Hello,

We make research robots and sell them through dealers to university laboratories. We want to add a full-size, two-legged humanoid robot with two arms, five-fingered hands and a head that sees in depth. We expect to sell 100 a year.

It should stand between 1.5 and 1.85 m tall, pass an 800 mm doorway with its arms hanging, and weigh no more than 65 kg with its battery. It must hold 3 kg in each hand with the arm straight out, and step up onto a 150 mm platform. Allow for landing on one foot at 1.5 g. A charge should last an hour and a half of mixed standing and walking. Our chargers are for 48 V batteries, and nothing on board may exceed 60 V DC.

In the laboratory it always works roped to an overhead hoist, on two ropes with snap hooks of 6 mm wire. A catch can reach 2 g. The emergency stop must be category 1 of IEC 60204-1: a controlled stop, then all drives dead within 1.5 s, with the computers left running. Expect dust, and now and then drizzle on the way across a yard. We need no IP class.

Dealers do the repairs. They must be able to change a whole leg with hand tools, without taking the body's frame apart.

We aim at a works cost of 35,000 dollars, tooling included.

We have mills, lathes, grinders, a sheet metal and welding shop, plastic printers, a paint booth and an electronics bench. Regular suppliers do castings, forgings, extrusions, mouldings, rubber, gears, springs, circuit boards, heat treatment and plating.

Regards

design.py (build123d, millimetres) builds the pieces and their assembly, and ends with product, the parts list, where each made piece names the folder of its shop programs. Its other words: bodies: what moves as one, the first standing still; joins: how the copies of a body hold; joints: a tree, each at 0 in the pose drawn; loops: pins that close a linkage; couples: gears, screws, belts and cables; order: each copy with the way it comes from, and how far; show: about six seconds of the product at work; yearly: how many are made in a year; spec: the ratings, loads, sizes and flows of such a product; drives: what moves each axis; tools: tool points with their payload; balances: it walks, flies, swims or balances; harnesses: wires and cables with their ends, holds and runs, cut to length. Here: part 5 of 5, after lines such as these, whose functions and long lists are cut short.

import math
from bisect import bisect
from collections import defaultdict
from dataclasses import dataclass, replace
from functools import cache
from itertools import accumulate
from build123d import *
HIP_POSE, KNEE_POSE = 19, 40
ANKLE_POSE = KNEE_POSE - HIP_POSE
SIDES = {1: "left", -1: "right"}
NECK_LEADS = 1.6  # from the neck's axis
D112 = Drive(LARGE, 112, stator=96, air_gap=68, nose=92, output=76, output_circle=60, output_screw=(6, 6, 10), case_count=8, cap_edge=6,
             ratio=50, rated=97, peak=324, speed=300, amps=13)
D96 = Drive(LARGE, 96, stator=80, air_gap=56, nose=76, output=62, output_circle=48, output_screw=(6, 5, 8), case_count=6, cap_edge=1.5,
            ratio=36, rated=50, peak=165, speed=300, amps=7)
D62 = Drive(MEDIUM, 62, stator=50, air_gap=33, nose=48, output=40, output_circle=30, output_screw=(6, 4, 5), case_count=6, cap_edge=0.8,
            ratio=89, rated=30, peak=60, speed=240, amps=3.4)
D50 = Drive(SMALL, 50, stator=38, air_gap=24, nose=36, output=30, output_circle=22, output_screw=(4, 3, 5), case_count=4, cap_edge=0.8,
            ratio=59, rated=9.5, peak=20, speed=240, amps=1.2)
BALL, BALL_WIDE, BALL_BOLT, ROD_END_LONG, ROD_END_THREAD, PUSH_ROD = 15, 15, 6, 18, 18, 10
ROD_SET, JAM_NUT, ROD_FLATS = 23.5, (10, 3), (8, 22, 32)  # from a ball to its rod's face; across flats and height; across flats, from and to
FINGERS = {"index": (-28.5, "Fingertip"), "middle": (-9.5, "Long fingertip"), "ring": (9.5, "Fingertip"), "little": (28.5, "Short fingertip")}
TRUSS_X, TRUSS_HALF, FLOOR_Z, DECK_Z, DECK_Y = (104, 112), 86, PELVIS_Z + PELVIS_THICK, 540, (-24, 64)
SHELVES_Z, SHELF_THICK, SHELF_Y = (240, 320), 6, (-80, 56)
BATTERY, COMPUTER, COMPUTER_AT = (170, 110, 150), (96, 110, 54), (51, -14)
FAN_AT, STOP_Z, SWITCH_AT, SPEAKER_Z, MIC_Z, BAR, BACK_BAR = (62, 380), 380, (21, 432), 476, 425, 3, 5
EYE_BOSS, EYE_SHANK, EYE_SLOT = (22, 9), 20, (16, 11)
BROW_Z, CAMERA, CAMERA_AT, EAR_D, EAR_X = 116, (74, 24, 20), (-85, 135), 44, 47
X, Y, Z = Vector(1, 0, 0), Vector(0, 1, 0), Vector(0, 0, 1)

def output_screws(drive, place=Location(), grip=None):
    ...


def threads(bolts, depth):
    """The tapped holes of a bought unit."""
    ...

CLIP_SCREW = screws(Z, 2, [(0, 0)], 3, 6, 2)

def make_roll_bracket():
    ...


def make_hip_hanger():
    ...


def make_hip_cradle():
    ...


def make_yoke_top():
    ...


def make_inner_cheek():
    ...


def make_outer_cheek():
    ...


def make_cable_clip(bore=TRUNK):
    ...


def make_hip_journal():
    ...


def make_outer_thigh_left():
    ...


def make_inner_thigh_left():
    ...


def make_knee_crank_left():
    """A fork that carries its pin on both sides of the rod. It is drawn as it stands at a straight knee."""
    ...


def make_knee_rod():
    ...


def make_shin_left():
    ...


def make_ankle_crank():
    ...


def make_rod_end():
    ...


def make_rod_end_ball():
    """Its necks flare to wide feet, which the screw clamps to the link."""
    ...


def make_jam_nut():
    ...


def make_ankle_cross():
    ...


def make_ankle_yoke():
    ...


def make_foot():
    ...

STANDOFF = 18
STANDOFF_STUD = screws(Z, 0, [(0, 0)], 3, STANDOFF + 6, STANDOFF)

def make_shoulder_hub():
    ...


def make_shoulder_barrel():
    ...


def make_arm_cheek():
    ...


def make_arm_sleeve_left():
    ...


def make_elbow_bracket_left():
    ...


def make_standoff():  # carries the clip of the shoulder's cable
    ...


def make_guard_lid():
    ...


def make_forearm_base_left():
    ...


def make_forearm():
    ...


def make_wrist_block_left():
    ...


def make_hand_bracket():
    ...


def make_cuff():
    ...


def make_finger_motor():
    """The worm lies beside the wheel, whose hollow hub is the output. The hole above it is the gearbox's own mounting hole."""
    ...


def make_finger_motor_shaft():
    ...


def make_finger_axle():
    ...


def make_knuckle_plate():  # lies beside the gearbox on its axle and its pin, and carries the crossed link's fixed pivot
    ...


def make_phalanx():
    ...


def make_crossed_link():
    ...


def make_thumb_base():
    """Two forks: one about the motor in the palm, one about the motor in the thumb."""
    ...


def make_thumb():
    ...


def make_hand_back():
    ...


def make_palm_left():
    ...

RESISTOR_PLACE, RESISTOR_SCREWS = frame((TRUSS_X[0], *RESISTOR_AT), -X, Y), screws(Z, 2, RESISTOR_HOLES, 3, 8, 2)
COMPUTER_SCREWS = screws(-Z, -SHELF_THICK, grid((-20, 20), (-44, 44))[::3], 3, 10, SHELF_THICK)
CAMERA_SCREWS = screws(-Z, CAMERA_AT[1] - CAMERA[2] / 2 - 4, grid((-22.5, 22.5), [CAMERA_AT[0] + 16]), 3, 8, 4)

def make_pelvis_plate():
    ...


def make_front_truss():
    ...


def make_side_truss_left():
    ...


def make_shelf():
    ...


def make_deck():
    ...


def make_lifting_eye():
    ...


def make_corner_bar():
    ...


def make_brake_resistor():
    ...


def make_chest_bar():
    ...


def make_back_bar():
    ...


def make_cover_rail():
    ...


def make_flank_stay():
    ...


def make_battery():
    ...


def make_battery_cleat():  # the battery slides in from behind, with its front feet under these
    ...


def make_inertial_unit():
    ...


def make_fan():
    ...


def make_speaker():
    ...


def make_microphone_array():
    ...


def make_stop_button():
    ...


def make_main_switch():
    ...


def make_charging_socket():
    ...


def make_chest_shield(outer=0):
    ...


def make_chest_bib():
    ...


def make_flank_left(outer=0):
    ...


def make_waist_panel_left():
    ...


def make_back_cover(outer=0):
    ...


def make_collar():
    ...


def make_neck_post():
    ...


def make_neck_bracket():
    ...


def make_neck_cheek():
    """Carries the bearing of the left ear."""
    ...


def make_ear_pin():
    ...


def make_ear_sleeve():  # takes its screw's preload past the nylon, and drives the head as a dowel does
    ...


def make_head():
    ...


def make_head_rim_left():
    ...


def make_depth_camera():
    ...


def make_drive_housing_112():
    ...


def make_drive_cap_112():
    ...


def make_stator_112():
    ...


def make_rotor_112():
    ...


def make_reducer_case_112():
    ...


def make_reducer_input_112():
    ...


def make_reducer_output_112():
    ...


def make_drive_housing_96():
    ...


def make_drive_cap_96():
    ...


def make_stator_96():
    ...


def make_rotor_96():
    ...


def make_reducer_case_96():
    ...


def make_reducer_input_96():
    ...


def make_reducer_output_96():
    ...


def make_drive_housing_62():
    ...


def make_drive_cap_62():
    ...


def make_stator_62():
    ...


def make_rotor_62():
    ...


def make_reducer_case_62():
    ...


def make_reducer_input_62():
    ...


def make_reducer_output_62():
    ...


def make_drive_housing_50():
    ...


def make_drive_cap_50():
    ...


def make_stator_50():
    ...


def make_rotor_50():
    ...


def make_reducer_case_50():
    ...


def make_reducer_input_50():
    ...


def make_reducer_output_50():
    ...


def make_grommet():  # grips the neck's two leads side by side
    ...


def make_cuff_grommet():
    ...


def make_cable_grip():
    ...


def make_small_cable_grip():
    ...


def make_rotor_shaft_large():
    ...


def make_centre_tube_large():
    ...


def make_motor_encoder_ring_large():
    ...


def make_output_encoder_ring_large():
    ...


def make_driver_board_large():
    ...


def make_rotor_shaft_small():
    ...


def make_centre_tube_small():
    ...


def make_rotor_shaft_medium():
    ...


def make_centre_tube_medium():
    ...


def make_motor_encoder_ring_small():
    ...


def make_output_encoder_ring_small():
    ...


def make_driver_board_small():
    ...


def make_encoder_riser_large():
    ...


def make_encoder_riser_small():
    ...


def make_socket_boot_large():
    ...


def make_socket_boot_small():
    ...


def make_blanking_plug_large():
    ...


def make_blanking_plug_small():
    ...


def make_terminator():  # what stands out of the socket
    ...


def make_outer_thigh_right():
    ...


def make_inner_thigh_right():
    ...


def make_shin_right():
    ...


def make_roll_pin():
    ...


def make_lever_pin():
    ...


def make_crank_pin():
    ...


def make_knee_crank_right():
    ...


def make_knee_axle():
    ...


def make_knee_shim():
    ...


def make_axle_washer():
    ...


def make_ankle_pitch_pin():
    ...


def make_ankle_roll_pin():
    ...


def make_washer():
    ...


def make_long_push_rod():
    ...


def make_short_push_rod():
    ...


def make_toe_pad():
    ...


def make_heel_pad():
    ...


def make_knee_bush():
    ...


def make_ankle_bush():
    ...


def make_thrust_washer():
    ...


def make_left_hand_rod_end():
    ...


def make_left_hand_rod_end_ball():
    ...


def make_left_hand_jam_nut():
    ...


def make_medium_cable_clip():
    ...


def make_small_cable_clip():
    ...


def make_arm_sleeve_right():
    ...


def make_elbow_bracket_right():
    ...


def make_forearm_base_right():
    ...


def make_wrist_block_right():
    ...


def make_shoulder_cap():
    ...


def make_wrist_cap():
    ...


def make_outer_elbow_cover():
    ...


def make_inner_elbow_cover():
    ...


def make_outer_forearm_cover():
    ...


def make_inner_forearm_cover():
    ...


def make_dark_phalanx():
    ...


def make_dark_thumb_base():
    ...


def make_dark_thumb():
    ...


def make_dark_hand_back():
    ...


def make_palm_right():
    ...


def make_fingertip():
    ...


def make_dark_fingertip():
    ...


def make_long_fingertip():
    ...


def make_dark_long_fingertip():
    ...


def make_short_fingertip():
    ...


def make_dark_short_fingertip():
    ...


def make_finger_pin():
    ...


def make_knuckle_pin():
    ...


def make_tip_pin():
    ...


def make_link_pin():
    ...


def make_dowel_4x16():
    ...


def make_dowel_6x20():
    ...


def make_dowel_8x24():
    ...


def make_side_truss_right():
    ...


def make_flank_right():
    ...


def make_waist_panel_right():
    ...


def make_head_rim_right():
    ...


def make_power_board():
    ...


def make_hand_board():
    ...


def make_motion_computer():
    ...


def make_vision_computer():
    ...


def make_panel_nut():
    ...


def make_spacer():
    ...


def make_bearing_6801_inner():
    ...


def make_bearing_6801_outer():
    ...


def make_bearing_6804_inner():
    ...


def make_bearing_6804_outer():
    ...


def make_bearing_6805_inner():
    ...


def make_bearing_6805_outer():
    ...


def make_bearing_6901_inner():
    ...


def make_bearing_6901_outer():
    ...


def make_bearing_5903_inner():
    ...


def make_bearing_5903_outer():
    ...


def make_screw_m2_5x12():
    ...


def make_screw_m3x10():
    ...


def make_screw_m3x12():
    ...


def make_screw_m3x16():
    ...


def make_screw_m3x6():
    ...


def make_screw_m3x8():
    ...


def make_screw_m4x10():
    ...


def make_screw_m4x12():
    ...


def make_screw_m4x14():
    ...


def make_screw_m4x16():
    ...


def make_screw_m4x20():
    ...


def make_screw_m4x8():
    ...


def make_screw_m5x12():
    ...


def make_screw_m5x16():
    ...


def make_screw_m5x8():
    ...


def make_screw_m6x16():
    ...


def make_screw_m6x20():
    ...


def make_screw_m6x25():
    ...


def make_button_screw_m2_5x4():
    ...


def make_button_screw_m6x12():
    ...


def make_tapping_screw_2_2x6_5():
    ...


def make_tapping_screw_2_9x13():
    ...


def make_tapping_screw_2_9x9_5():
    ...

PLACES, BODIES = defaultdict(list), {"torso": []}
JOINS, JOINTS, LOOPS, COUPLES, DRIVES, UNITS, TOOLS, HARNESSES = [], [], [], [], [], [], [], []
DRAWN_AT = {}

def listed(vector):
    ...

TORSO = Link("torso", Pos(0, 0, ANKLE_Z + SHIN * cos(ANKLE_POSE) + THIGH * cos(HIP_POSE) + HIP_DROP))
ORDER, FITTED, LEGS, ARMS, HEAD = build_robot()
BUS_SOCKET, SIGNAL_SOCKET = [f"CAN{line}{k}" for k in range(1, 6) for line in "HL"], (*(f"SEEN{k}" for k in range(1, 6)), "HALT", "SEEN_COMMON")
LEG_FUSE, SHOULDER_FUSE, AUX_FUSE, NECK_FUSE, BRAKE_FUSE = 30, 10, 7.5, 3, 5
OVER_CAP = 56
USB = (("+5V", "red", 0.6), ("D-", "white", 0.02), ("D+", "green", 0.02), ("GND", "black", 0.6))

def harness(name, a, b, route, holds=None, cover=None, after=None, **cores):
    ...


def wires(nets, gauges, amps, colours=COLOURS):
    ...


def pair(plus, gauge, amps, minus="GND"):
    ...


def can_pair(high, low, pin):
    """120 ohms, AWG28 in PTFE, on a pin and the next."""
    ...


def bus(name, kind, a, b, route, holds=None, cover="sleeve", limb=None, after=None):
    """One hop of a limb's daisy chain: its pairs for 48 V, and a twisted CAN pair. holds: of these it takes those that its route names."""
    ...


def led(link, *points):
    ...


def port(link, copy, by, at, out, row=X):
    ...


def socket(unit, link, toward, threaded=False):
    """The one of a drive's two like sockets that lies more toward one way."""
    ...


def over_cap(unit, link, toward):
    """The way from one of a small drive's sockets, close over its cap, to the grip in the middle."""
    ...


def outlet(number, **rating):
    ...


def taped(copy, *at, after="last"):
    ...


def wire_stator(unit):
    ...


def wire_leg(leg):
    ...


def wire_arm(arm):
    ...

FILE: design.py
def wire_body():
    axis, head, front, rear = HEAD["axis"], HEAD["head"], COMPUTER_AT[1] - COMPUTER[1] / 2, COMPUTER_AT[1] + COMPUTER[1] / 2
    on = lambda piece, *where: port(TORSO, FITTED[piece], *where)
    on_shelf = lambda x: taped("upper shelf", x, SHELF_Y[0] - 1.4, SHELVES_Z[1] + SHELF_THICK / 2)
    usb = [{"kind": "4x0.08 screened robot cable", "d": 2.4, "from": "a", "to": "b", "cores": [[net, str(k), str(k), *core] for k, (net, *core) in enumerate(USB, 1)]}]
    harness("battery lead", on("Battery", "XT90", (16, BATTERY[1] / 2, 200), Y), outlet(1), [172, *led(TORSO, (16, 94, 220), (16, 92, 270), (16, 84, 322))],
            after=FITTED["battery screw"], wires=wires(("GND", "+48V"), (10, 10), (45, 45), ("black", "red")))
    harness("stop circuit", on("Stop button", "screw", (0, TRUSS_HALF + BACK_BAR - 30, STOP_Z), -Y), outlet(12), [65, *led(TORSO, (-14, 35, 370))],
            wires=wires(("FEED1", "STOP1", "FEED2", "STOP2"), [24] * 4, [0.01] * 4))
    lugs = {str(k): TORSO.point(*(RESISTOR_PLACE * Pos(side * 31, 0, 9.5)).position) for k, side in enumerate(SIDES, 1)}
    harness("brake resistor lead", on("Brake resistor", "solder", (RESISTOR_PLACE * Pos(0, 0, 15)).position, -X, Y) | {"pins": lugs}, outlet(13), [70],
            wires=pair("BRAKE_HI", 16, BRAKE_FUSE, "BRAKE_LO"))
    for side, piece, plug, cores in ((1, "Main switch", "JST PH 2", pair("ON", 24, 0.01)), (-1, "Charging socket", "XT30", pair("CHARGE", 18, 5))):
        half = replace(TORSO, side=side)
        harness(f"{piece} lead", port(half, FITTED[piece], "solder", (SWITCH_AT[0], 66, SWITCH_AT[1] - 9.5), -Z), port(half, FITTED["Battery"], plug, (58, BATTERY[1] / 2, 200), Y),
                [110, *led(half, (23, 65, 385), (40, 61, 345)), "tape", 150, *led(half, (56, 66, 270), (58, 84, 225))],
                taped("upper shelf", side * 44, SHELF_Y[1] + 2.3, SHELVES_Z[1] + SHELF_THICK / 2, after="battery screw"), "sleeve", FITTED["battery screw"], wires=cores)
    for k, (side, piece) in enumerate(zip(SIDES, ("Motion computer", "Vision computer"))):
        half = replace(TORSO, side=side)
        harness(half.named("fan lead"), port(half, FITTED["fan", side], "lead", (FAN_AT[0], TRUSS_HALF - 15, FAN_AT[1]), -Y), outlet(10 + k),
                [75, *led(half, (55, 50, 376), (38, 33, 362))], wires=pair("+12V", 26, 0.13))
        harness(f"{piece} supply", port(half, FITTED[piece], "Micro-Fit 2", (68, front, 275), -Y), outlet(7 + k), [105, *led(half, (66, -90, 290), (64, -88, 328))],
                wires=pair(f"+48V_PC{k + 1}", 22, 1))
    harness("limb buses", on("Motion computer", "JST GH 10", (49, front, 278), -Y), outlet(9), [90, *led(TORSO, (49, -88, 292), (48, -86, 328))], cover="braid",
            cables=[can_pair(*BUS_SOCKET[k:k + 2], k + 1) for k in range(0, len(BUS_SOCKET), 2)])
    harness("stop signals", on("Motion computer", "JST GH 7", (29, front, 278), -Y), outlet(14), [90, *led(TORSO, (29, -88, 292), (28, -86, 328))], cover="braid",
            wires=wires(SIGNAL_SOCKET, [28] * 7, [0.01] * 7, ("white",) * 5 + ("orange", "black")))
    harness("ethernet", on("Motion computer", "RJ45", (42, rear, 268), Y), on("Vision computer", "RJ45", (-26, rear, 268), Y), [100, *led(TORSO, (30, 82, 268), (-14, 82, 268))],
            cables=[{"kind": "Cat6", "d": 3.6, "from": "a", "to": "b"}])
    harness("inertial unit lead", on("Inertial unit", "JST GH 4", (0, -69, FLOOR_Z + 14), Z), on("Motion computer", "JST GH 4", (13, front, 278), -Y),
            [41, "truss", 127, "tape", 53, TORSO.point(13, -90, 264)],
            {"truss": taped("Front truss", 0, 1.4 - TRUSS_HALF, 127)["tape"]} | taped("lower shelf", 12, SHELF_Y[0] - 1.4, SHELVES_Z[0] + SHELF_THICK / 2), cables=usb)
    harness("microphone lead", on("Microphone array", "JST GH 4", (0, -TRUSS_HALF - BAR, MIC_Z), Y), on("Vision computer", "JST GH 4", (-34, front, 275), -Y),
            [125, *led(TORSO, (-8, -66, 408), (-26, -76, 360)), "tape", 62, TORSO.point(-34, -90, 288)], on_shelf(-34), cables=usb)
    harness("speaker lead", on("Speaker", "solder", (-12, -74, SPEAKER_Z), -X, Z), on("Vision computer", "JST PH 2", (-50, front, 275), -Y),
            [172, *led(TORSO, (-34, -74, 455), (-48, -80, 360)), "tape", 60, TORSO.point(-50, -85, 285)], on_shelf(-50), cover="twisted", wires=pair("SPEAKER+", 24, 1, "SPEAKER-"))
    bus("neck feed", "neck", outlet(6), socket(HEAD["yaw"], axis, X), [215, *led(TORSO, (0, -22, 378), (0, 38, 412), (3, 64, 460), (6, 62, 494))], limb=5)
    grip = lambda side: HEAD["yaw"].grip | {"at": listed(Vector(HEAD["yaw"].grip["at"]) + Y * side * NECK_LEADS), "after": FITTED["last"]}
    bus("neck shaft", "neck", socket(HEAD["yaw"], axis, -X), socket(HEAD["pitch"], axis, -Z, True),
        [OVER_CAP, *over_cap(HEAD["yaw"], axis, -X), "grip", 138, *led(axis, (0, NECK_LEADS, 520), (0, NECK_LEADS, 548), (2, 4, 590), (4, 14, 606)),
         "clip", 58, *led(axis, (10, 45, 613), (19, 49, 629))], {"grip": grip(1), "clip": HEAD["clip"]}, cover=None)
    camera = port(head, HEAD["camera"], "JST GH 4", (20, CAMERA_AT[0] + CAMERA[1], CAMERA_AT[1]), Y)
    harness("camera lead", camera, on("Vision computer", "JST GH 4", (-18, front, 275), -Y) | {"fitted_in_place": True, "after": FITTED["last"]},
            [396, *led(head, (26, 10, 138), (31, 37, 120), (38, 43, 85), (29, 38, 45), (10, 38, 0)), *led(axis, (-2, 30, 614), (-2, 6, 604), *((0, -NECK_LEADS, z) for z in (570, 548, 520))),
             "grip", 210, *led(TORSO, (0, 2, 470), (0, -40, 440), (-4, -58, 380), (-16, -78, 345)), "clip", 58, TORSO.point(-18, -90, 288)],
            {"grip": grip(-1), "clip": FITTED["clip"] | {"after": FITTED["last"]}}, after=HEAD["camera"], cables=usb)


for fitted_drive in UNITS:
    wire_stator(fitted_drive)
for limb_side in SIDES:
    wire_leg(LEGS[limb_side])
    wire_arm(ARMS[limb_side])
wire_body()


def copies(name, shape):
    return [place * shape for place in PLACES[name]]


if __name__ == "__main__":
    assembly = Compound(children=[
        *copies("Drive housing 112", make_drive_housing_112()),  # Drive housing 112
        *copies("Drive cap 112", make_drive_cap_112()),  # Drive cap 112
        *copies("Stator 112", make_stator_112()),  # Stator 112
        *copies("Rotor 112", make_rotor_112()),  # Rotor 112
        *copies("Reducer case 112", make_reducer_case_112()),  # Reducer case 112
        *copies("Reducer input 112", make_reducer_input_112()),  # Reducer input 112
        *copies("Reducer output 112", make_reducer_output_112()),  # Reducer output 112
        *copies("Drive housing 96", make_drive_housing_96()),  # Drive housing 96
        *copies("Drive cap 96", make_drive_cap_96()),  # Drive cap 96
        *copies("Stator 96", make_stator_96()),  # Stator 96
        *copies("Rotor 96", make_rotor_96()),  # Rotor 96
        *copies("Reducer case 96", make_reducer_case_96()),  # Reducer case 96
        *copies("Reducer input 96", make_reducer_input_96()),  # Reducer input 96
        *copies("Reducer output 96", make_reducer_output_96()),  # Reducer output 96
        *copies("Drive housing 62", make_drive_housing_62()),  # Drive housing 62
        *copies("Drive cap 62", make_drive_cap_62()),  # Drive cap 62
        *copies("Stator 62", make_stator_62()),  # Stator 62
        *copies("Rotor 62", make_rotor_62()),  # Rotor 62
        *copies("Reducer case 62", make_reducer_case_62()),  # Reducer case 62
        *copies("Reducer input 62", make_reducer_input_62()),  # Reducer input 62
        *copies("Reducer output 62", make_reducer_output_62()),  # Reducer output 62
        *copies("Drive housing 50", make_drive_housing_50()),  # Drive housing 50
        *copies("Drive cap 50", make_drive_cap_50()),  # Drive cap 50
        *copies("Stator 50", make_stator_50()),  # Stator 50
        *copies("Rotor 50", make_rotor_50()),  # Rotor 50
        *copies("Reducer case 50", make_reducer_case_50()),  # Reducer case 50
        *copies("Reducer input 50", make_reducer_input_50()),  # Reducer input 50
        *copies("Reducer output 50", make_reducer_output_50()),  # Reducer output 50
        *copies("Grommet", make_grommet()),  # Grommet
        *copies("Cuff grommet", make_cuff_grommet()),  # Cuff grommet
        *copies("Cable grip", make_cable_grip()),  # Cable grip
        *copies("Small cable grip", make_small_cable_grip()),  # Small cable grip
        *copies("Rotor shaft large", make_rotor_shaft_large()),  # Rotor shaft large
        *copies("Centre tube large", make_centre_tube_large()),  # Centre tube large
        *copies("Motor encoder ring large", make_motor_encoder_ring_large()),  # Motor encoder ring large
        *copies("Output encoder ring large", make_output_encoder_ring_large()),  # Output encoder ring large
        *copies("Driver board large", make_driver_board_large()),  # Driver board large
        *copies("Encoder riser large", make_encoder_riser_large()),  # Encoder riser large
        *copies("Socket boot large", make_socket_boot_large()),  # Socket boot large
        *copies("Blanking plug large", make_blanking_plug_large()),  # Blanking plug large
        *copies("Rotor shaft small", make_rotor_shaft_small()),  # Rotor shaft small
        *copies("Centre tube small", make_centre_tube_small()),  # Centre tube small
        *copies("Rotor shaft medium", make_rotor_shaft_medium()),  # Rotor shaft medium
        *copies("Centre tube medium", make_centre_tube_medium()),  # Centre tube medium
        *copies("Motor encoder ring small", make_motor_encoder_ring_small()),  # Motor encoder ring small
        *copies("Output encoder ring small", make_output_encoder_ring_small()),  # Output encoder ring small
        *copies("Driver board small", make_driver_board_small()),  # Driver board small
        *copies("Encoder riser small", make_encoder_riser_small()),  # Encoder riser small
        *copies("Socket boot small", make_socket_boot_small()),  # Socket boot small
        *copies("Blanking plug small", make_blanking_plug_small()),  # Blanking plug small
        *copies("Terminator", make_terminator()),  # Terminator
        *copies("Roll bracket", make_roll_bracket()),  # Roll bracket
        *copies("Hip hanger", make_hip_hanger()),  # Hip hanger
        *copies("Hip cradle", make_hip_cradle()),  # Hip cradle
        *copies("Yoke top", make_yoke_top()),  # Yoke top
        *copies("Inner cheek", make_inner_cheek()),  # Inner cheek
        *copies("Outer cheek", make_outer_cheek()),  # Outer cheek
        *copies("Hip journal", make_hip_journal()),  # Hip journal
        *copies("Knee crank left", make_knee_crank_left()),  # Knee crank left
        *copies("Knee crank right", make_knee_crank_right()),  # Knee crank right
        *copies("Knee rod", make_knee_rod()),  # Knee rod
        *copies("Ankle crank", make_ankle_crank()),  # Ankle crank
        *copies("Ankle cross", make_ankle_cross()),  # Ankle cross
        *copies("Ankle yoke", make_ankle_yoke()),  # Ankle yoke
        *copies("Foot", make_foot()),  # Foot
        *copies("Outer thigh left", make_outer_thigh_left()),  # Outer thigh left
        *copies("Outer thigh right", make_outer_thigh_right()),  # Outer thigh right
        *copies("Inner thigh left", make_inner_thigh_left()),  # Inner thigh left
        *copies("Inner thigh right", make_inner_thigh_right()),  # Inner thigh right
        *copies("Shin left", make_shin_left()),  # Shin left
        *copies("Shin right", make_shin_right()),  # Shin right
        *copies("Roll pin", make_roll_pin()),  # Roll pin
        *copies("Lever pin", make_lever_pin()),  # Lever pin
        *copies("Knee axle", make_knee_axle()),  # Knee axle
        *copies("Ankle pitch pin", make_ankle_pitch_pin()),  # Ankle pitch pin
        *copies("Ankle roll pin", make_ankle_roll_pin()),  # Ankle roll pin
        *copies("Crank pin", make_crank_pin()),  # Crank pin
        *copies("Washer", make_washer()),  # Washer
        *copies("Axle washer", make_axle_washer()),  # Axle washer
        *copies("Knee shim", make_knee_shim()),  # Knee shim
        *copies("Long push rod", make_long_push_rod()),  # Long push rod
        *copies("Short push rod", make_short_push_rod()),  # Short push rod
        *copies("Toe pad", make_toe_pad()),  # Toe pad
        *copies("Heel pad", make_heel_pad()),  # Heel pad
        *copies("Rod end", make_rod_end()),  # Rod end
        *copies("Rod end ball", make_rod_end_ball()),  # Rod end ball
        *copies("Left-hand rod end", make_left_hand_rod_end()),  # Left-hand rod end
        *copies("Left-hand rod end ball", make_left_hand_rod_end_ball()),  # Left-hand rod end ball
        *copies("Jam nut", make_jam_nut()),  # Jam nut
        *copies("Left-hand jam nut", make_left_hand_jam_nut()),  # Left-hand jam nut
        *copies("Knee bush", make_knee_bush()),  # Knee bush
        *copies("Ankle bush", make_ankle_bush()),  # Ankle bush
        *copies("Thrust washer", make_thrust_washer()),  # Thrust washer
        *copies("Cable clip", make_cable_clip()),  # Cable clip
        *copies("Medium cable clip", make_medium_cable_clip()),  # Medium cable clip
        *copies("Small cable clip", make_small_cable_clip()),  # Small cable clip
        *copies("Shoulder barrel", make_shoulder_barrel()),  # Shoulder barrel
        *copies("Arm cheek", make_arm_cheek()),  # Arm cheek
        *copies("Forearm", make_forearm()),  # Forearm
        *copies("Hand bracket", make_hand_bracket()),  # Hand bracket
        *copies("Shoulder hub", make_shoulder_hub()),  # Shoulder hub
        *copies("Cuff", make_cuff()),  # Cuff
        *copies("Guard lid", make_guard_lid()),  # Guard lid
        *copies("Arm sleeve left", make_arm_sleeve_left()),  # Arm sleeve left
        *copies("Arm sleeve right", make_arm_sleeve_right()),  # Arm sleeve right
        *copies("Elbow bracket left", make_elbow_bracket_left()),  # Elbow bracket left
        *copies("Elbow bracket right", make_elbow_bracket_right()),  # Elbow bracket right
        *copies("Forearm base left", make_forearm_base_left()),  # Forearm base left
        *copies("Forearm base right", make_forearm_base_right()),  # Forearm base right
        *copies("Wrist block left", make_wrist_block_left()),  # Wrist block left
        *copies("Wrist block right", make_wrist_block_right()),  # Wrist block right
        *copies("Shoulder cap", make_shoulder_cap()),  # Shoulder cap
        *copies("Wrist cap", make_wrist_cap()),  # Wrist cap
        *copies("Outer elbow cover", make_outer_elbow_cover()),  # Outer elbow cover
        *copies("Inner elbow cover", make_inner_elbow_cover()),  # Inner elbow cover
        *copies("Outer forearm cover", make_outer_forearm_cover()),  # Outer forearm cover
        *copies("Inner forearm cover", make_inner_forearm_cover()),  # Inner forearm cover
        *copies("Phalanx", make_phalanx()),  # Phalanx
        *copies("Dark phalanx", make_dark_phalanx()),  # Dark phalanx
        *copies("Thumb base", make_thumb_base()),  # Thumb base
        *copies("Dark thumb base", make_dark_thumb_base()),  # Dark thumb base
        *copies("Thumb", make_thumb()),  # Thumb
        *copies("Dark thumb", make_dark_thumb()),  # Dark thumb
        *copies("Hand back", make_hand_back()),  # Hand back
        *copies("Dark hand back", make_dark_hand_back()),  # Dark hand back
        *copies("Palm left", make_palm_left()),  # Palm left
        *copies("Palm right", make_palm_right()),  # Palm right
        *copies("Fingertip", make_fingertip()),  # Fingertip
        *copies("Dark fingertip", make_dark_fingertip()),  # Dark fingertip
        *copies("Long fingertip", make_long_fingertip()),  # Long fingertip
        *copies("Dark long fingertip", make_dark_long_fingertip()),  # Dark long fingertip
        *copies("Short fingertip", make_short_fingertip()),  # Short fingertip
        *copies("Dark short fingertip", make_dark_short_fingertip()),  # Dark short fingertip
        *copies("Crossed link", make_crossed_link()),  # Crossed link
        *copies("Knuckle plate", make_knuckle_plate()),  # Knuckle plate
        *copies("Finger axle", make_finger_axle()),  # Finger axle
        *copies("Finger motor", make_finger_motor()),  # Finger motor
        *copies("Finger motor shaft", make_finger_motor_shaft()),  # Finger motor shaft
        *copies("Finger pin", make_finger_pin()),  # Finger pin
        *copies("Knuckle pin", make_knuckle_pin()),  # Knuckle pin
        *copies("Tip pin", make_tip_pin()),  # Tip pin
        *copies("Link pin", make_link_pin()),  # Link pin
        *copies("Dowel 4x16", make_dowel_4x16()),  # Dowel 4x16
        *copies("Dowel 6x20", make_dowel_6x20()),  # Dowel 6x20
        *copies("Dowel 8x24", make_dowel_8x24()),  # Dowel 8x24
        *copies("Pelvis plate", make_pelvis_plate()),  # Pelvis plate
        *copies("Front truss", make_front_truss()),  # Front truss
        *copies("Corner bar", make_corner_bar()),  # Corner bar
        *copies("Shelf", make_shelf()),  # Shelf
        *copies("Deck", make_deck()),  # Deck
        *copies("Neck post", make_neck_post()),  # Neck post
        *copies("Battery cleat", make_battery_cleat()),  # Battery cleat
        *copies("Neck bracket", make_neck_bracket()),  # Neck bracket
        *copies("Neck cheek", make_neck_cheek()),  # Neck cheek
        *copies("Ear pin", make_ear_pin()),  # Ear pin
        *copies("Ear sleeve", make_ear_sleeve()),  # Ear sleeve
        *copies("Side truss left", make_side_truss_left()),  # Side truss left
        *copies("Side truss right", make_side_truss_right()),  # Side truss right
        *copies("Chest bar", make_chest_bar()),  # Chest bar
        *copies("Back bar", make_back_bar()),  # Back bar
        *copies("Cover rail", make_cover_rail()),  # Cover rail
        *copies("Flank stay", make_flank_stay()),  # Flank stay
        *copies("Chest shield", make_chest_shield()),  # Chest shield
        *copies("Chest bib", make_chest_bib()),  # Chest bib
        *copies("Back cover", make_back_cover()),  # Back cover
        *copies("Collar", make_collar()),  # Collar
        *copies("Head", make_head()),  # Head
        *copies("Flank left", make_flank_left()),  # Flank left
        *copies("Flank right", make_flank_right()),  # Flank right
        *copies("Waist panel left", make_waist_panel_left()),  # Waist panel left
        *copies("Waist panel right", make_waist_panel_right()),  # Waist panel right
        *copies("Head rim left", make_head_rim_left()),  # Head rim left
        *copies("Head rim right", make_head_rim_right()),  # Head rim right
        *copies("Power board", make_power_board()),  # Power board
        *copies("Hand board", make_hand_board()),  # Hand board
        *copies("Battery", make_battery()),  # Battery
        *copies("Inertial unit", make_inertial_unit()),  # Inertial unit
        *copies("Motion computer", make_motion_computer()),  # Motion computer
        *copies("Vision computer", make_vision_computer()),  # Vision computer
        *copies("Fan", make_fan()),  # Fan
        *copies("Brake resistor", make_brake_resistor()),  # Brake resistor
        *copies("Speaker", make_speaker()),  # Speaker
        *copies("Microphone array", make_microphone_array()),  # Microphone array
        *copies("Depth camera", make_depth_camera()),  # Depth camera
        *copies("Stop button", make_stop_button()),  # Stop button
        *copies("Main switch", make_main_switch()),  # Main switch
        *copies("Charging socket", make_charging_socket()),  # Charging socket
        *copies("Panel nut", make_panel_nut()),  # Panel nut
        *copies("Lifting eye", make_lifting_eye()),  # Lifting eye
        *copies("Spacer", make_spacer()),  # Spacer
        *copies("Standoff", make_standoff()),  # Standoff
        *copies("Bearing 6801 inner", make_bearing_6801_inner()),  # Bearing 6801 inner
        *copies("Bearing 6801 outer", make_bearing_6801_outer()),  # Bearing 6801 outer
        *copies("Bearing 6804 inner", make_bearing_6804_inner()),  # Bearing 6804 inner
        *copies("Bearing 6804 outer", make_bearing_6804_outer()),  # Bearing 6804 outer
        *copies("Bearing 6805 inner", make_bearing_6805_inner()),  # Bearing 6805 inner
        *copies("Bearing 6805 outer", make_bearing_6805_outer()),  # Bearing 6805 outer
        *copies("Bearing 6901 inner", make_bearing_6901_inner()),  # Bearing 6901 inner
        *copies("Bearing 6901 outer", make_bearing_6901_outer()),  # Bearing 6901 outer
        *copies("Bearing 5903 inner", make_bearing_5903_inner()),  # Bearing 5903 inner
        *copies("Bearing 5903 outer", make_bearing_5903_outer()),  # Bearing 5903 outer
        *copies("Screw M2.5x12", make_screw_m2_5x12()),  # Screw M2.5x12
        *copies("Screw M3x10", make_screw_m3x10()),  # Screw M3x10
        *copies("Screw M3x12", make_screw_m3x12()),  # Screw M3x12
        *copies("Screw M3x16", make_screw_m3x16()),  # Screw M3x16
        *copies("Screw M3x6", make_screw_m3x6()),  # Screw M3x6
        *copies("Screw M3x8", make_screw_m3x8()),  # Screw M3x8
        *copies("Screw M4x10", make_screw_m4x10()),  # Screw M4x10
        *copies("Screw M4x12", make_screw_m4x12()),  # Screw M4x12
        *copies("Screw M4x14", make_screw_m4x14()),  # Screw M4x14
        *copies("Screw M4x16", make_screw_m4x16()),  # Screw M4x16
        *copies("Screw M4x20", make_screw_m4x20()),  # Screw M4x20
        *copies("Screw M4x8", make_screw_m4x8()),  # Screw M4x8
        *copies("Screw M5x12", make_screw_m5x12()),  # Screw M5x12
        *copies("Screw M5x16", make_screw_m5x16()),  # Screw M5x16
        *copies("Screw M5x8", make_screw_m5x8()),  # Screw M5x8
        *copies("Screw M6x16", make_screw_m6x16()),  # Screw M6x16
        *copies("Screw M6x20", make_screw_m6x20()),  # Screw M6x20
        *copies("Screw M6x25", make_screw_m6x25()),  # Screw M6x25
        *copies("Button screw M2.5x4", make_button_screw_m2_5x4()),  # Button screw M2.5x4
        *copies("Button screw M6x12", make_button_screw_m6x12()),  # Button screw M6x12
        *copies("Tapping screw 2.2x6.5", make_tapping_screw_2_2x6_5()),  # Tapping screw 2.2x6.5
        *copies("Tapping screw 2.9x13", make_tapping_screw_2_9x13()),  # Tapping screw 2.9x13
        *copies("Tapping screw 2.9x9.5", make_tapping_screw_2_9x9_5()),  # Tapping screw 2.9x9.5
    ])


AL6061, AL7075, STAINLESS, NYLON = "aluminium 6061-T6", "aluminium 7075-T6", "stainless steel 420", "PA12"
BLACK, GREY = "#26272c anodised", "#55585f anodised"
SILVER, SATIN, PALE, DARK = "#d2d4dc paint", "#1b1c20 paint", "#9aa3ae paint", "#3f434c paint"


def made(folder, material, finish):
    return {"folder": folder, "material": material, "finish": finish}


def bought(name, finish, grams, **more):
    return {"bought": name, "finish": finish, "grams": grams, **more}


def only(side, **moves):
    return {f"{side} {joint.replace('_', ' ')}": value for joint, value in moves.items()}


def each(**moves):
    return only("left", **moves) | only("right", **moves)


def poses(*steps):
    """Each step commands every drive, in angles from the straight limb. Those that it doesn't name hold theirs."""
    pose = {drive["joint"]: 0 for drive in DRIVES}
    for seconds, angles in steps:
        pose = pose | {joint: angle - DRAWN_AT[joint] for joint, angle in angles.items()}
        yield {"move": pose, "seconds": seconds}


ROD_END_SHANK = [{"male": True, "d": BALL_BOLT, "pitch": 1, "from": [0, 0, -ROD_END_LONG], "to": [0, 0, -ROD_END_LONG - ROD_END_THREAD]}]
STANDING = dict(hip_pitch=HIP_POSE, knee=KNEE_POSE, ankle_pitch=ANKLE_POSE, hip_roll=0, hip_yaw=0, ankle_roll=0)

product = {
    "name": "Full-size biped humanoid robot",
    "yearly": 100,
    "pieces": {
        "Drive housing 112": made("drive_housing_112", AL6061, BLACK),
        "Drive cap 112": made("drive_cap_112", AL6061, BLACK),
        "Stator 112": bought("frameless motor 96 x 16, 48 V, 2.2 N m", "copper", 480),
        "Rotor 112": bought("frameless motor 96 x 16, 48 V, 2.2 N m", "steel", 190),

        "Reducer case 112": bought("hollow compound planetary reducer 112, 50:1, sealed, with crossed roller output bearing", "blackened steel", 520),
        "Reducer input 112": bought("hollow compound planetary reducer 112, 50:1, sealed, with crossed roller output bearing", "steel", 30),
        "Reducer output 112": bought("hollow compound planetary reducer 112, 50:1, sealed, with crossed roller output bearing", "steel", 260, threads=threads(output_screws(D112), D112.series.face + 3)),
        "Drive housing 96": made("drive_housing_96", AL6061, BLACK),
        "Drive cap 96": made("drive_cap_96", AL6061, BLACK),
        "Stator 96": bought("frameless motor 80 x 16, 48 V, 1.6 N m", "copper", 330),
        "Rotor 96": bought("frameless motor 80 x 16, 48 V, 1.6 N m", "steel", 110),
        "Reducer case 96": bought("hollow compound planetary reducer 96, 36:1, sealed, with crossed roller output bearing", "blackened steel", 370),
        "Reducer input 96": bought("hollow compound planetary reducer 96, 36:1, sealed, with crossed roller output bearing", "steel", 30),
        "Reducer output 96": bought("hollow compound planetary reducer 96, 36:1, sealed, with crossed roller output bearing", "steel", 170, threads=threads(output_screws(D96), D96.series.face + 3)),
        "Drive housing 62": made("drive_housing_62", AL6061, BLACK),
        "Drive cap 62": made("drive_cap_62", AL6061, GREY),
        "Stator 62": bought("frameless motor 50 x 10, 48 V, 0.40 N m", "copper", 75),
        "Rotor 62": bought("frameless motor 50 x 10, 48 V, 0.40 N m", "steel", 30),
        "Reducer case 62": bought("hollow cycloidal reducer 62, 89:1, sealed, with crossed roller output bearing", "blackened steel", 200),
        "Reducer input 62": bought("hollow cycloidal reducer 62, 89:1, sealed, with crossed roller output bearing", "steel", 17),
        "Reducer output 62": bought("hollow cycloidal reducer 62, 89:1, sealed, with crossed roller output bearing", "steel", 70, threads=threads(output_screws(D62), D62.series.face + 3)),
        "Drive housing 50": made("drive_housing_50", AL6061, BLACK),
        "Drive cap 50": made("drive_cap_50", AL6061, GREY),
        "Stator 50": bought("frameless motor 38 x 10, 48 V, 0.19 N m", "copper", 42),
        "Rotor 50": bought("frameless motor 38 x 10, 48 V, 0.19 N m", "steel", 15),
        "Reducer case 50": bought("hollow cycloidal reducer 50, 59:1, sealed, with crossed roller output bearing", "blackened steel", 85),
        "Reducer input 50": bought("hollow cycloidal reducer 50, 59:1, sealed, with crossed roller output bearing", "steel", 9),
        "Reducer output 50": bought("hollow cycloidal reducer 50, 59:1, sealed, with crossed roller output bearing", "steel", 38, threads=threads(output_screws(D50), D50.series.face + 3)),
        "Grommet": bought("split rubber strain-relief grommet for two leads, 2 x 12", "black rubber", 0.8, material="rubber"),
        "Cuff grommet": bought("split rubber strain-relief grommet 3.8 x 9", "black rubber", 0.4, material="rubber"),
        "Cable grip": bought("split rubber strain-relief grommet 3.8 x 20", "black rubber", 2, material="rubber"),
        "Small cable grip": bought("split rubber strain-relief grommet 3.8 x 12", "black rubber", 0.8, material="rubber"),
        "Rotor shaft large": made("rotor_shaft_large", AL7075, "aluminium"),
        "Centre tube large": made("centre_tube_large", AL7075, "aluminium"),
        "Motor encoder ring large": bought("two-track nonius magnetic code disc 20 x 34 on a stainless 316 back", "steel", 5),
        "Output encoder ring large": bought("diametral ring magnet 14 x 19 x 1.7, NdFeB N42SH", "steel", 1.6),
        "Driver board large": made("driver_board_large", "FR4", "green plastic"),
        "Encoder riser large": made("encoder_riser_large", "FR4", "green plastic"),
        "Socket boot large": made("socket_boot_large", "rubber EPDM", "black rubber"),
        "Blanking plug large": bought("rubber blanking grommet for a 20 mm hole", "black rubber", 1.2, material="rubber"),
        "Rotor shaft small": made("rotor_shaft_small", AL7075, "aluminium"),
        "Centre tube small": made("centre_tube_small", AL7075, "aluminium"),
        "Rotor shaft medium": made("rotor_shaft_medium", AL7075, "aluminium"),
        "Centre tube medium": made("centre_tube_medium", AL7075, "aluminium"),
        "Motor encoder ring small": bought("two-track nonius magnetic code disc 12 x 30 on a stainless 316 back", "steel", 4),
        "Output encoder ring small": bought("diametral ring magnet 8.5 x 13.5 x 1.5, NdFeB N42SH", "steel", 1),
        "Driver board small": made("driver_board_small", "FR4", "green plastic"),
        "Encoder riser small": made("encoder_riser_small", "FR4", "green plastic"),
        "Socket boot small": made("socket_boot_small", "rubber EPDM", "black rubber"),
        "Blanking plug small": bought("rubber blanking grommet for a 12 mm hole", "black rubber", 0.6, material="rubber"),
        "Terminator": bought("CAN bus terminator, 120 ohm in a potted Micro-Fit 2 x 2 plug", "black plastic", 1.5),
        "Roll bracket": made("roll_bracket", AL7075, BLACK),
        "Hip hanger": made("hip_hanger", AL7075, BLACK),
        "Hip cradle": made("hip_cradle", AL7075, BLACK),
        "Yoke top": made("yoke_top", AL7075, BLACK),
        "Inner cheek": made("inner_cheek", AL7075, BLACK),
        "Outer cheek": made("outer_cheek", AL7075, BLACK),
        "Hip journal": made("hip_journal", AL7075, BLACK),
        "Knee crank left": made("knee_crank_left", AL7075, BLACK),
        "Knee crank right": made("knee_crank_right", AL7075, BLACK),
        "Knee rod": made("knee_rod", AL7075, BLACK),
        "Ankle crank": made("ankle_crank", AL7075, BLACK),
        "Ankle cross": made("ankle_cross", AL7075, BLACK),
        "Ankle yoke": made("ankle_yoke", AL7075, BLACK),
        "Foot": made("foot", AL7075, BLACK),
        "Outer thigh left": made("outer_thigh_left", AL7075, BLACK),
        "Outer thigh right": made("outer_thigh_right", AL7075, BLACK),
        "Inner thigh left": made("inner_thigh_left", AL7075, BLACK),
        "Inner thigh right": made("inner_thigh_right", AL7075, BLACK),
        "Shin left": made("shin_left", AL7075, BLACK),
        "Shin right": made("shin_right", AL7075, BLACK),
        "Roll pin": made("roll_pin", STAINLESS, "stainless steel"),
        "Lever pin": made("lever_pin", STAINLESS, "stainless steel"),
        "Knee axle": made("knee_axle", STAINLESS, "stainless steel"),
        "Ankle pitch pin": made("ankle_pitch_pin", STAINLESS, "stainless steel"),
        "Ankle roll pin": made("ankle_roll_pin", STAINLESS, "stainless steel"),
        "Crank pin": made("crank_pin", STAINLESS, "stainless steel"),
        "Washer": bought("large washer M5, ISO 7093", "steel", 1.4),
        "Axle washer": bought("extra large washer M6, ISO 7094", "blackened steel", 5),
        "Knee shim": bought("shim ring 17 x 24 x 2, DIN 988", "steel", 3.5),
        "Long push rod": made("long_push_rod", AL7075, BLACK),
        "Short push rod": made("short_push_rod", AL7075, BLACK),
        "Toe pad": made("toe_pad", "rubber NR", "black rubber"),
        "Heel pad": made("heel_pad", "rubber NR", "black rubber"),
        "Rod end": bought("high-misalignment rod end M6", "steel", 15, threads=ROD_END_SHANK),
        "Rod end ball": bought("high-misalignment rod end M6", "chrome", 11),
        "Left-hand rod end": bought("high-misalignment rod end M6, left-hand thread", "steel", 15, threads=ROD_END_SHANK),
        "Left-hand rod end ball": bought("high-misalignment rod end M6, left-hand thread", "chrome", 11),
        "Jam nut": {"bought": "ISO4035 M6"},
        "Left-hand jam nut": bought("thin hexagon nut M6, left-hand thread", "steel", 1.3, threads=[{"male": False, "d": BALL_BOLT, "pitch": 1, "from": [0, 0, 0], "to": [0, 0, JAM_NUT[1]]}]),
        "Knee bush": bought("wrapped plain bush 12 x 14 x 12", "bronze", 3),
        "Ankle bush": bought("wrapped plain bush 8 x 10 x 8", "bronze", 2),
        "Thrust washer": bought("PTFE-lined steel thrust washer 8 x 16 x 1", "bronze", 1.1),
        "Cable clip": bought("nylon P-clip 7.2 mm", "black plastic", 0.8),
        "Medium cable clip": bought("nylon P-clip 3.8 mm", "black plastic", 0.4),
        "Small cable clip": bought("nylon P-clip 2.4 mm", "black plastic", 0.3),
        "Shoulder barrel": made("shoulder_barrel", AL7075, BLACK),
        "Arm cheek": made("arm_cheek", AL7075, BLACK),
        "Forearm": made("forearm", AL7075, BLACK),
        "Hand bracket": made("hand_bracket", AL7075, BLACK),
        "Shoulder hub": made("shoulder_hub", AL6061, BLACK),
        "Cuff": made("cuff", AL6061, BLACK),
        "Guard lid": made("guard_lid", NYLON, SATIN),
        "Arm sleeve left": made("arm_sleeve_left", AL7075, BLACK),
        "Arm sleeve right": made("arm_sleeve_right", AL7075, BLACK),
        "Elbow bracket left": made("elbow_bracket_left", AL7075, BLACK),
        "Elbow bracket right": made("elbow_bracket_right", AL7075, BLACK),
        "Forearm base left": made("forearm_base_left", AL7075, BLACK),
        "Forearm base right": made("forearm_base_right", AL7075, BLACK),
        "Wrist block left": made("wrist_block_left", AL7075, BLACK),
        "Wrist block right": made("wrist_block_right", AL7075, BLACK),
        "Shoulder cap": made("shoulder_cap", NYLON, SILVER),
        "Wrist cap": made("wrist_cap", NYLON, SILVER),
        "Outer elbow cover": made("outer_elbow_cover", NYLON, SILVER),
        "Inner elbow cover": made("inner_elbow_cover", NYLON, SILVER),
        "Outer forearm cover": made("outer_forearm_cover", NYLON, SILVER),
        "Inner forearm cover": made("inner_forearm_cover", NYLON, SILVER),
        "Phalanx": made("phalanx", NYLON, PALE),
        "Dark phalanx": made("phalanx", NYLON, DARK),
        "Thumb base": made("thumb_base", NYLON, PALE),
        "Dark thumb base": made("thumb_base", NYLON, DARK),
        "Thumb": made("thumb", NYLON, PALE),
        "Dark thumb": made("thumb", NYLON, DARK),
        "Hand back": made("hand_back", NYLON, PALE),
        "Dark hand back": made("hand_back", NYLON, DARK),
        "Palm left": made("palm_left", NYLON, PALE),
        "Palm right": made("palm_right", NYLON, DARK),
        "Fingertip": made("fingertip", NYLON, PALE),
        "Dark fingertip": made("fingertip", NYLON, DARK),
        "Long fingertip": made("long_fingertip", NYLON, PALE),
        "Dark long fingertip": made("long_fingertip", NYLON, DARK),
        "Short fingertip": made("short_fingertip", NYLON, PALE),
        "Dark short fingertip": made("short_fingertip", NYLON, DARK),
        "Crossed link": made("crossed_link", "stainless steel 304", "stainless steel"),
        "Knuckle plate": made("knuckle_plate", "stainless steel 304", "stainless steel"),
        "Finger axle": made("finger_axle", AL7075, "aluminium"),
        "Finger motor": bought("coreless worm gear motor 8 mm, 9 V 2 W, self-locking, hollow output with a 1.2 N m slip clutch, 10k angle potentiometer on the output", "steel", 18),
        "Finger motor shaft": bought("coreless worm gear motor 8 mm, 9 V 2 W, self-locking, hollow output with a 1.2 N m slip clutch, 10k angle potentiometer on the output", "steel", 0.5),
        "Finger pin": bought("coiled spring pin 2 x 18, ISO 8750", "stainless steel", 0.3),
        "Knuckle pin": {"bought": "ISO2338 2x18"},
        "Tip pin": {"bought": "ISO2338 2x10"},
        "Link pin": {"bought": "ISO2338 2x3"},
        "Dowel 4x16": {"bought": "ISO2338 4x16"},
        "Dowel 6x20": {"bought": "ISO2338 6x20"},
        "Dowel 8x24": {"bought": "ISO2338 8x24"},
        "Pelvis plate": made("pelvis_plate", AL6061, BLACK),
        "Front truss": made("front_truss", AL6061, BLACK),
        "Corner bar": made("corner_bar", AL6061, BLACK),
        "Shelf": made("shelf", AL6061, BLACK),
        "Deck": made("deck", AL6061, BLACK),
        "Neck post": made("neck_post", AL6061, BLACK),
        "Battery cleat": made("battery_cleat", AL6061, BLACK),
        "Neck bracket": made("neck_bracket", AL7075, BLACK),
        "Neck cheek": made("neck_cheek", AL6061, BLACK),
        "Ear pin": made("ear_pin", AL7075, BLACK),
        "Ear sleeve": bought("flanged steel compression limiter 3.2 x 5 x 11", "steel", 1.2),
        "Side truss left": made("side_truss_left", AL6061, BLACK),
        "Side truss right": made("side_truss_right", AL6061, BLACK),
        "Chest bar": made("chest_bar", "aluminium 5052-H32", BLACK),
        "Back bar": made("back_bar", "aluminium 5052-H32", BLACK),
        "Cover rail": made("cover_rail", "aluminium 6063-T6", BLACK),
        "Flank stay": made("flank_stay", "aluminium 6063-T6", BLACK),
        "Chest shield": made("chest_shield", "ABS V0", SILVER),
        "Chest bib": made("chest_bib", NYLON, SILVER),
        "Back cover": made("back_cover", "ABS V0", SATIN),
        "Collar": made("collar", NYLON, SATIN),
        "Head": made("head", NYLON, SATIN),
        "Flank left": made("flank_left", "ABS V0", SATIN),
        "Flank right": made("flank_right", "ABS V0", SATIN),
        "Waist panel left": made("waist_panel_left", NYLON, SATIN),
        "Waist panel right": made("waist_panel_right", NYLON, SATIN),
        "Head rim left": made("head_rim_left", NYLON, SILVER),
        "Head rim right": made("head_rim_right", NYLON, SILVER),
        "Power board": made("power_board", "FR4", "green plastic"),
        "Hand board": made("hand_board", "FR4", "green plastic"),
        "Battery": bought("lithium-ion battery 48 V 20 Ah in a case, with protection board, switch input, charging port, thermistor and 50 A fuse", "dark grey plastic", 5500),
        "Inertial unit": bought("inertial measurement unit, USB 5 V 0.5 W", "aluminium", 25),
        "Motion computer": bought("embedded x86 computer 48 V 45 W with five CAN ports, five digital inputs and a digital output", "black anodised", 650, threads=threads(COMPUTER_SCREWS, 5)),
        "Vision computer": bought("embedded 100 TOPS vision computer 48 V 30 W", "black anodised", 650, threads=threads(COMPUTER_SCREWS, 5)),
        "Fan": bought("fan 60 x 15, 12 V 1.5 W", "black plastic", 35),
        "Brake resistor": bought("aluminium-housed brake resistor 4.7 ohm 50 W", "aluminium", 30),
        "Speaker": bought("loudspeaker 50 mm, 4 ohm 5 W", "black plastic", 60),
        "Microphone array": bought("four-microphone array, USB 5 V 0.5 W", "black plastic", 25),
        "Depth camera": bought("stereo depth camera, USB 5 V 3 W", "black plastic", 90, threads=threads(CAMERA_SCREWS, 5)),
        "Stop button": bought("emergency stop button 22 mm, two normally closed contacts, 60 V 2 A", "red plastic", 45, threads=[{"male": True, "d": 22, "pitch": 1, "from": [0, 0, 0], "to": [0, 0, -14]}]),
        "Main switch": bought("latching push switch 22 mm, 60 V 2 A", "black plastic", 30, threads=[{"male": True, "d": 22, "pitch": 1, "from": [0, 0, 0], "to": [0, 0, -14]}]),
        "Charging socket": bought("panel charging socket 22 mm, two shrouded poles, 60 V 10 A", "black plastic", 25, threads=[{"male": True, "d": 22, "pitch": 1, "from": [0, 0, 0], "to": [0, 0, -14]}]),
        "Panel nut": bought("panel nut M22 x 1", "black plastic", 3, threads=[{"male": False, "d": 22, "pitch": 1, "from": [0, 0, 0], "to": [0, 0, 6]}]),
        "Lifting eye": bought("collar eye bolt M12 x 20 with a 16 mm opening, stainless A4-70", "stainless steel", 45, threads=[{"male": True, "d": 12, "pitch": 1.75, "from": [0, 0, 0], "to": [0, 0, -EYE_SHANK]}]),
        "Spacer": bought("nylon spacer 3.2 x 6 x 6", "white plastic", 0.2),
        "Standoff": bought("hexagon standoff M3 x 18, male and female", "blackened steel", 3.5,
                           threads=[*threads(CLIP_SCREW, 5), {"male": True, "d": 3, "pitch": 0.5, "from": [0, 0, -STANDOFF], "to": [0, 0, -STANDOFF_STUD.length]}]),
        "Bearing 6801 inner": {"bought": "BEARING 6801"},
        "Bearing 6801 outer": {"bought": "BEARING 6801"},
        "Bearing 6804 inner": {"bought": "BEARING 6804"},
        "Bearing 6804 outer": {"bought": "BEARING 6804"},
        "Bearing 6805 inner": {"bought": "BEARING 6805"},
        "Bearing 6805 outer": {"bought": "BEARING 6805"},
        "Bearing 6901 inner": {"bought": "BEARING 6901"},
        "Bearing 6901 outer": {"bought": "BEARING 6901"},
        "Bearing 5903 inner": bought("needle roller and angular contact ball bearing NKIA 5903, 17 x 30 x 18", "steel", 17),
        "Bearing 5903 outer": bought("needle roller and angular contact ball bearing NKIA 5903, 17 x 30 x 18", "steel", 39),
        "Screw M2.5x12": {"bought": "ISO4762 M2.5x12"},
        "Screw M3x10": {"bought": "ISO4762 M3x10"},
        "Screw M3x12": {"bought": "ISO4762 M3x12"},
        "Screw M3x16": {"bought": "ISO4762 M3x16"},
        "Screw M3x6": {"bought": "ISO4762 M3x6"},
        "Screw M3x8": {"bought": "ISO4762 M3x8"},
        "Screw M4x10": {"bought": "ISO4762 M4x10"},
        "Screw M4x12": {"bought": "ISO4762 M4x12"},
        "Screw M4x14": {"bought": "ISO4762 M4x14"},
        "Screw M4x16": {"bought": "ISO4762 M4x16"},
        "Screw M4x20": {"bought": "ISO4762 M4x20"},
        "Screw M4x8": {"bought": "ISO4762 M4x8"},
        "Screw M5x12": {"bought": "ISO4762 M5x12"},
        "Screw M5x16": {"bought": "ISO4762 M5x16"},
        "Screw M5x8": {"bought": "ISO4762 M5x8"},
        "Screw M6x16": {"bought": "ISO4762 M6x16"},
        "Screw M6x20": {"bought": "ISO4762 M6x20"},
        "Screw M6x25": {"bought": "ISO4762 M6x25"},
        "Button screw M2.5x4": {"bought": "ISO7380 M2.5x4"},
        "Button screw M6x12": {"bought": "ISO7380 M6x12"},
        "Tapping screw 2.2x6.5": {"bought": "TAPPING 2.2x6.5"},
        "Tapping screw 2.9x13": {"bought": "TAPPING 2.9x13"},
        "Tapping screw 2.9x9.5": {"bought": "TAPPING 2.9x9.5"},
    },
    "bodies": BODIES,
    "joins": JOINS,
    "joints": JOINTS,
    "loops": LOOPS,
    "couples": COUPLES,
    "drives": DRIVES,
    "tools": TOOLS,
    "balances": True,
    # Rails: battery 48 V, 45 A without end, 50 A slow fuse -> power board. The main switch turns the battery's own output on; the charging socket goes to its charging port.
    # +48V: two computers (3 A fuse each) and a 12 V 1 A converter for the two fans and the brake chopper.
    # +48V_DRIVES lies behind two banks of switch transistors in series, each held on by its own contact of the stop button. An open or grounded wire stops too.
    # The motion computer sees both contacts and the rail behind each bank. It can call a stop too, and won't start if a bank has stuck.
    # On a stop it crouches in 0.7 s; each bank's own timer cuts every drive after 1.0 s, within 4%.
    # Above 57.5 V the chopper turns braking energy into heat in the brake resistor, with or without the battery. A second switch in series allows it 700 W for 0.6 s
    # and 31 W in the mean; the computer sees when it is live; and should both switches short, the battery drives twice the rating of its 5 A fuse.
    # The rail feeds five daisy chains, each with its own CAN bus: a twisted pair with 120 ohms at both ends.
    # Blade fuses, 58 V: a leg's four large drives 30 A, a shoulder pitch drive 10 A,
    # the small drives of each limb 7.5 A on a pair of their own, the neck 3 A. At rated torque and full speed the drives take 13, 7, 3.4 and 1.2 A;
    # the motion computer keeps each chain within its fuse, and allows twice that for 0.3 s.
    # Each of the 28 body motors has its driver board under its cap, reached by three phase leads. That board reads the motor's code disc and the output's ring.
    # A boot shuts each cap round its two plugs, whose backs are potted.
    # Each hand board ends its arm's chain behind its own 1 A fuse, makes 9 V 3.5 A and drives six finger motors.
    # It reads each angle from a potentiometer behind the slip clutch, and the force from the current in the middle of each pulse.
    # No joint has a brake: without power the robot hangs from its lifting eyes.
    # Each driver board then shorts its motor's windings, through transistors that conduct without gate voltage, so that a raised arm sinks instead of falling.
    # The inertial unit hangs on the motion computer's USB; camera, microphones and speaker on the vision computer.
    "harnesses": HARNESSES,
    "order": ORDER,
    "spec": {"grams": 55000, "volts": 48,
             # 60 kg with payload: on one foot at 1.5 g, and on the two lifting eyes at 2 g
             "loads": [{"on": "Foot-1", "newtons": 880, "way": [0, 0, 1]}, {"on": "Lifting eye-1", "newtons": 590, "way": [0, 0, 1]}]},
    "show": list(poses(
        (1.3, each(hip_pitch=43, knee=84, ankle_pitch=41, shoulder_pitch=42, shoulder_roll=14, arm_yaw=10, elbow=40, forearm_twist=0, wrist_pitch=0, wrist_roll=15)
         | {"neck pitch": 20}),
        (0.7, each(shoulder_roll=2, arm_yaw=-15, wrist_roll=-5, thumb_swing=50, **dict.fromkeys(FINGERS, 40))),
        (1.1, each(**STANDING, shoulder_pitch=14, elbow=80, wrist_pitch=-10) | {"neck pitch": 0}),
        (0.8, only("left", hip_pitch=57, knee=95, ankle_pitch=33, hip_roll=8, hip_yaw=12, ankle_roll=8) | each(shoulder_roll=10, arm_yaw=5) | {"neck yaw": 30}),
        (1.1, only("left", **STANDING, shoulder_pitch=-5, elbow=20) | {"neck yaw": -30}
         | only("right", shoulder_pitch=90, shoulder_roll=25, forearm_twist=-50, thumb_swing=30) | each(**dict.fromkeys(FINGERS, 0))),
        (0.5, only("right", arm_yaw=30, wrist_pitch=25)),
        (0.5, only("right", arm_yaw=-15, wrist_pitch=-25)))),
}
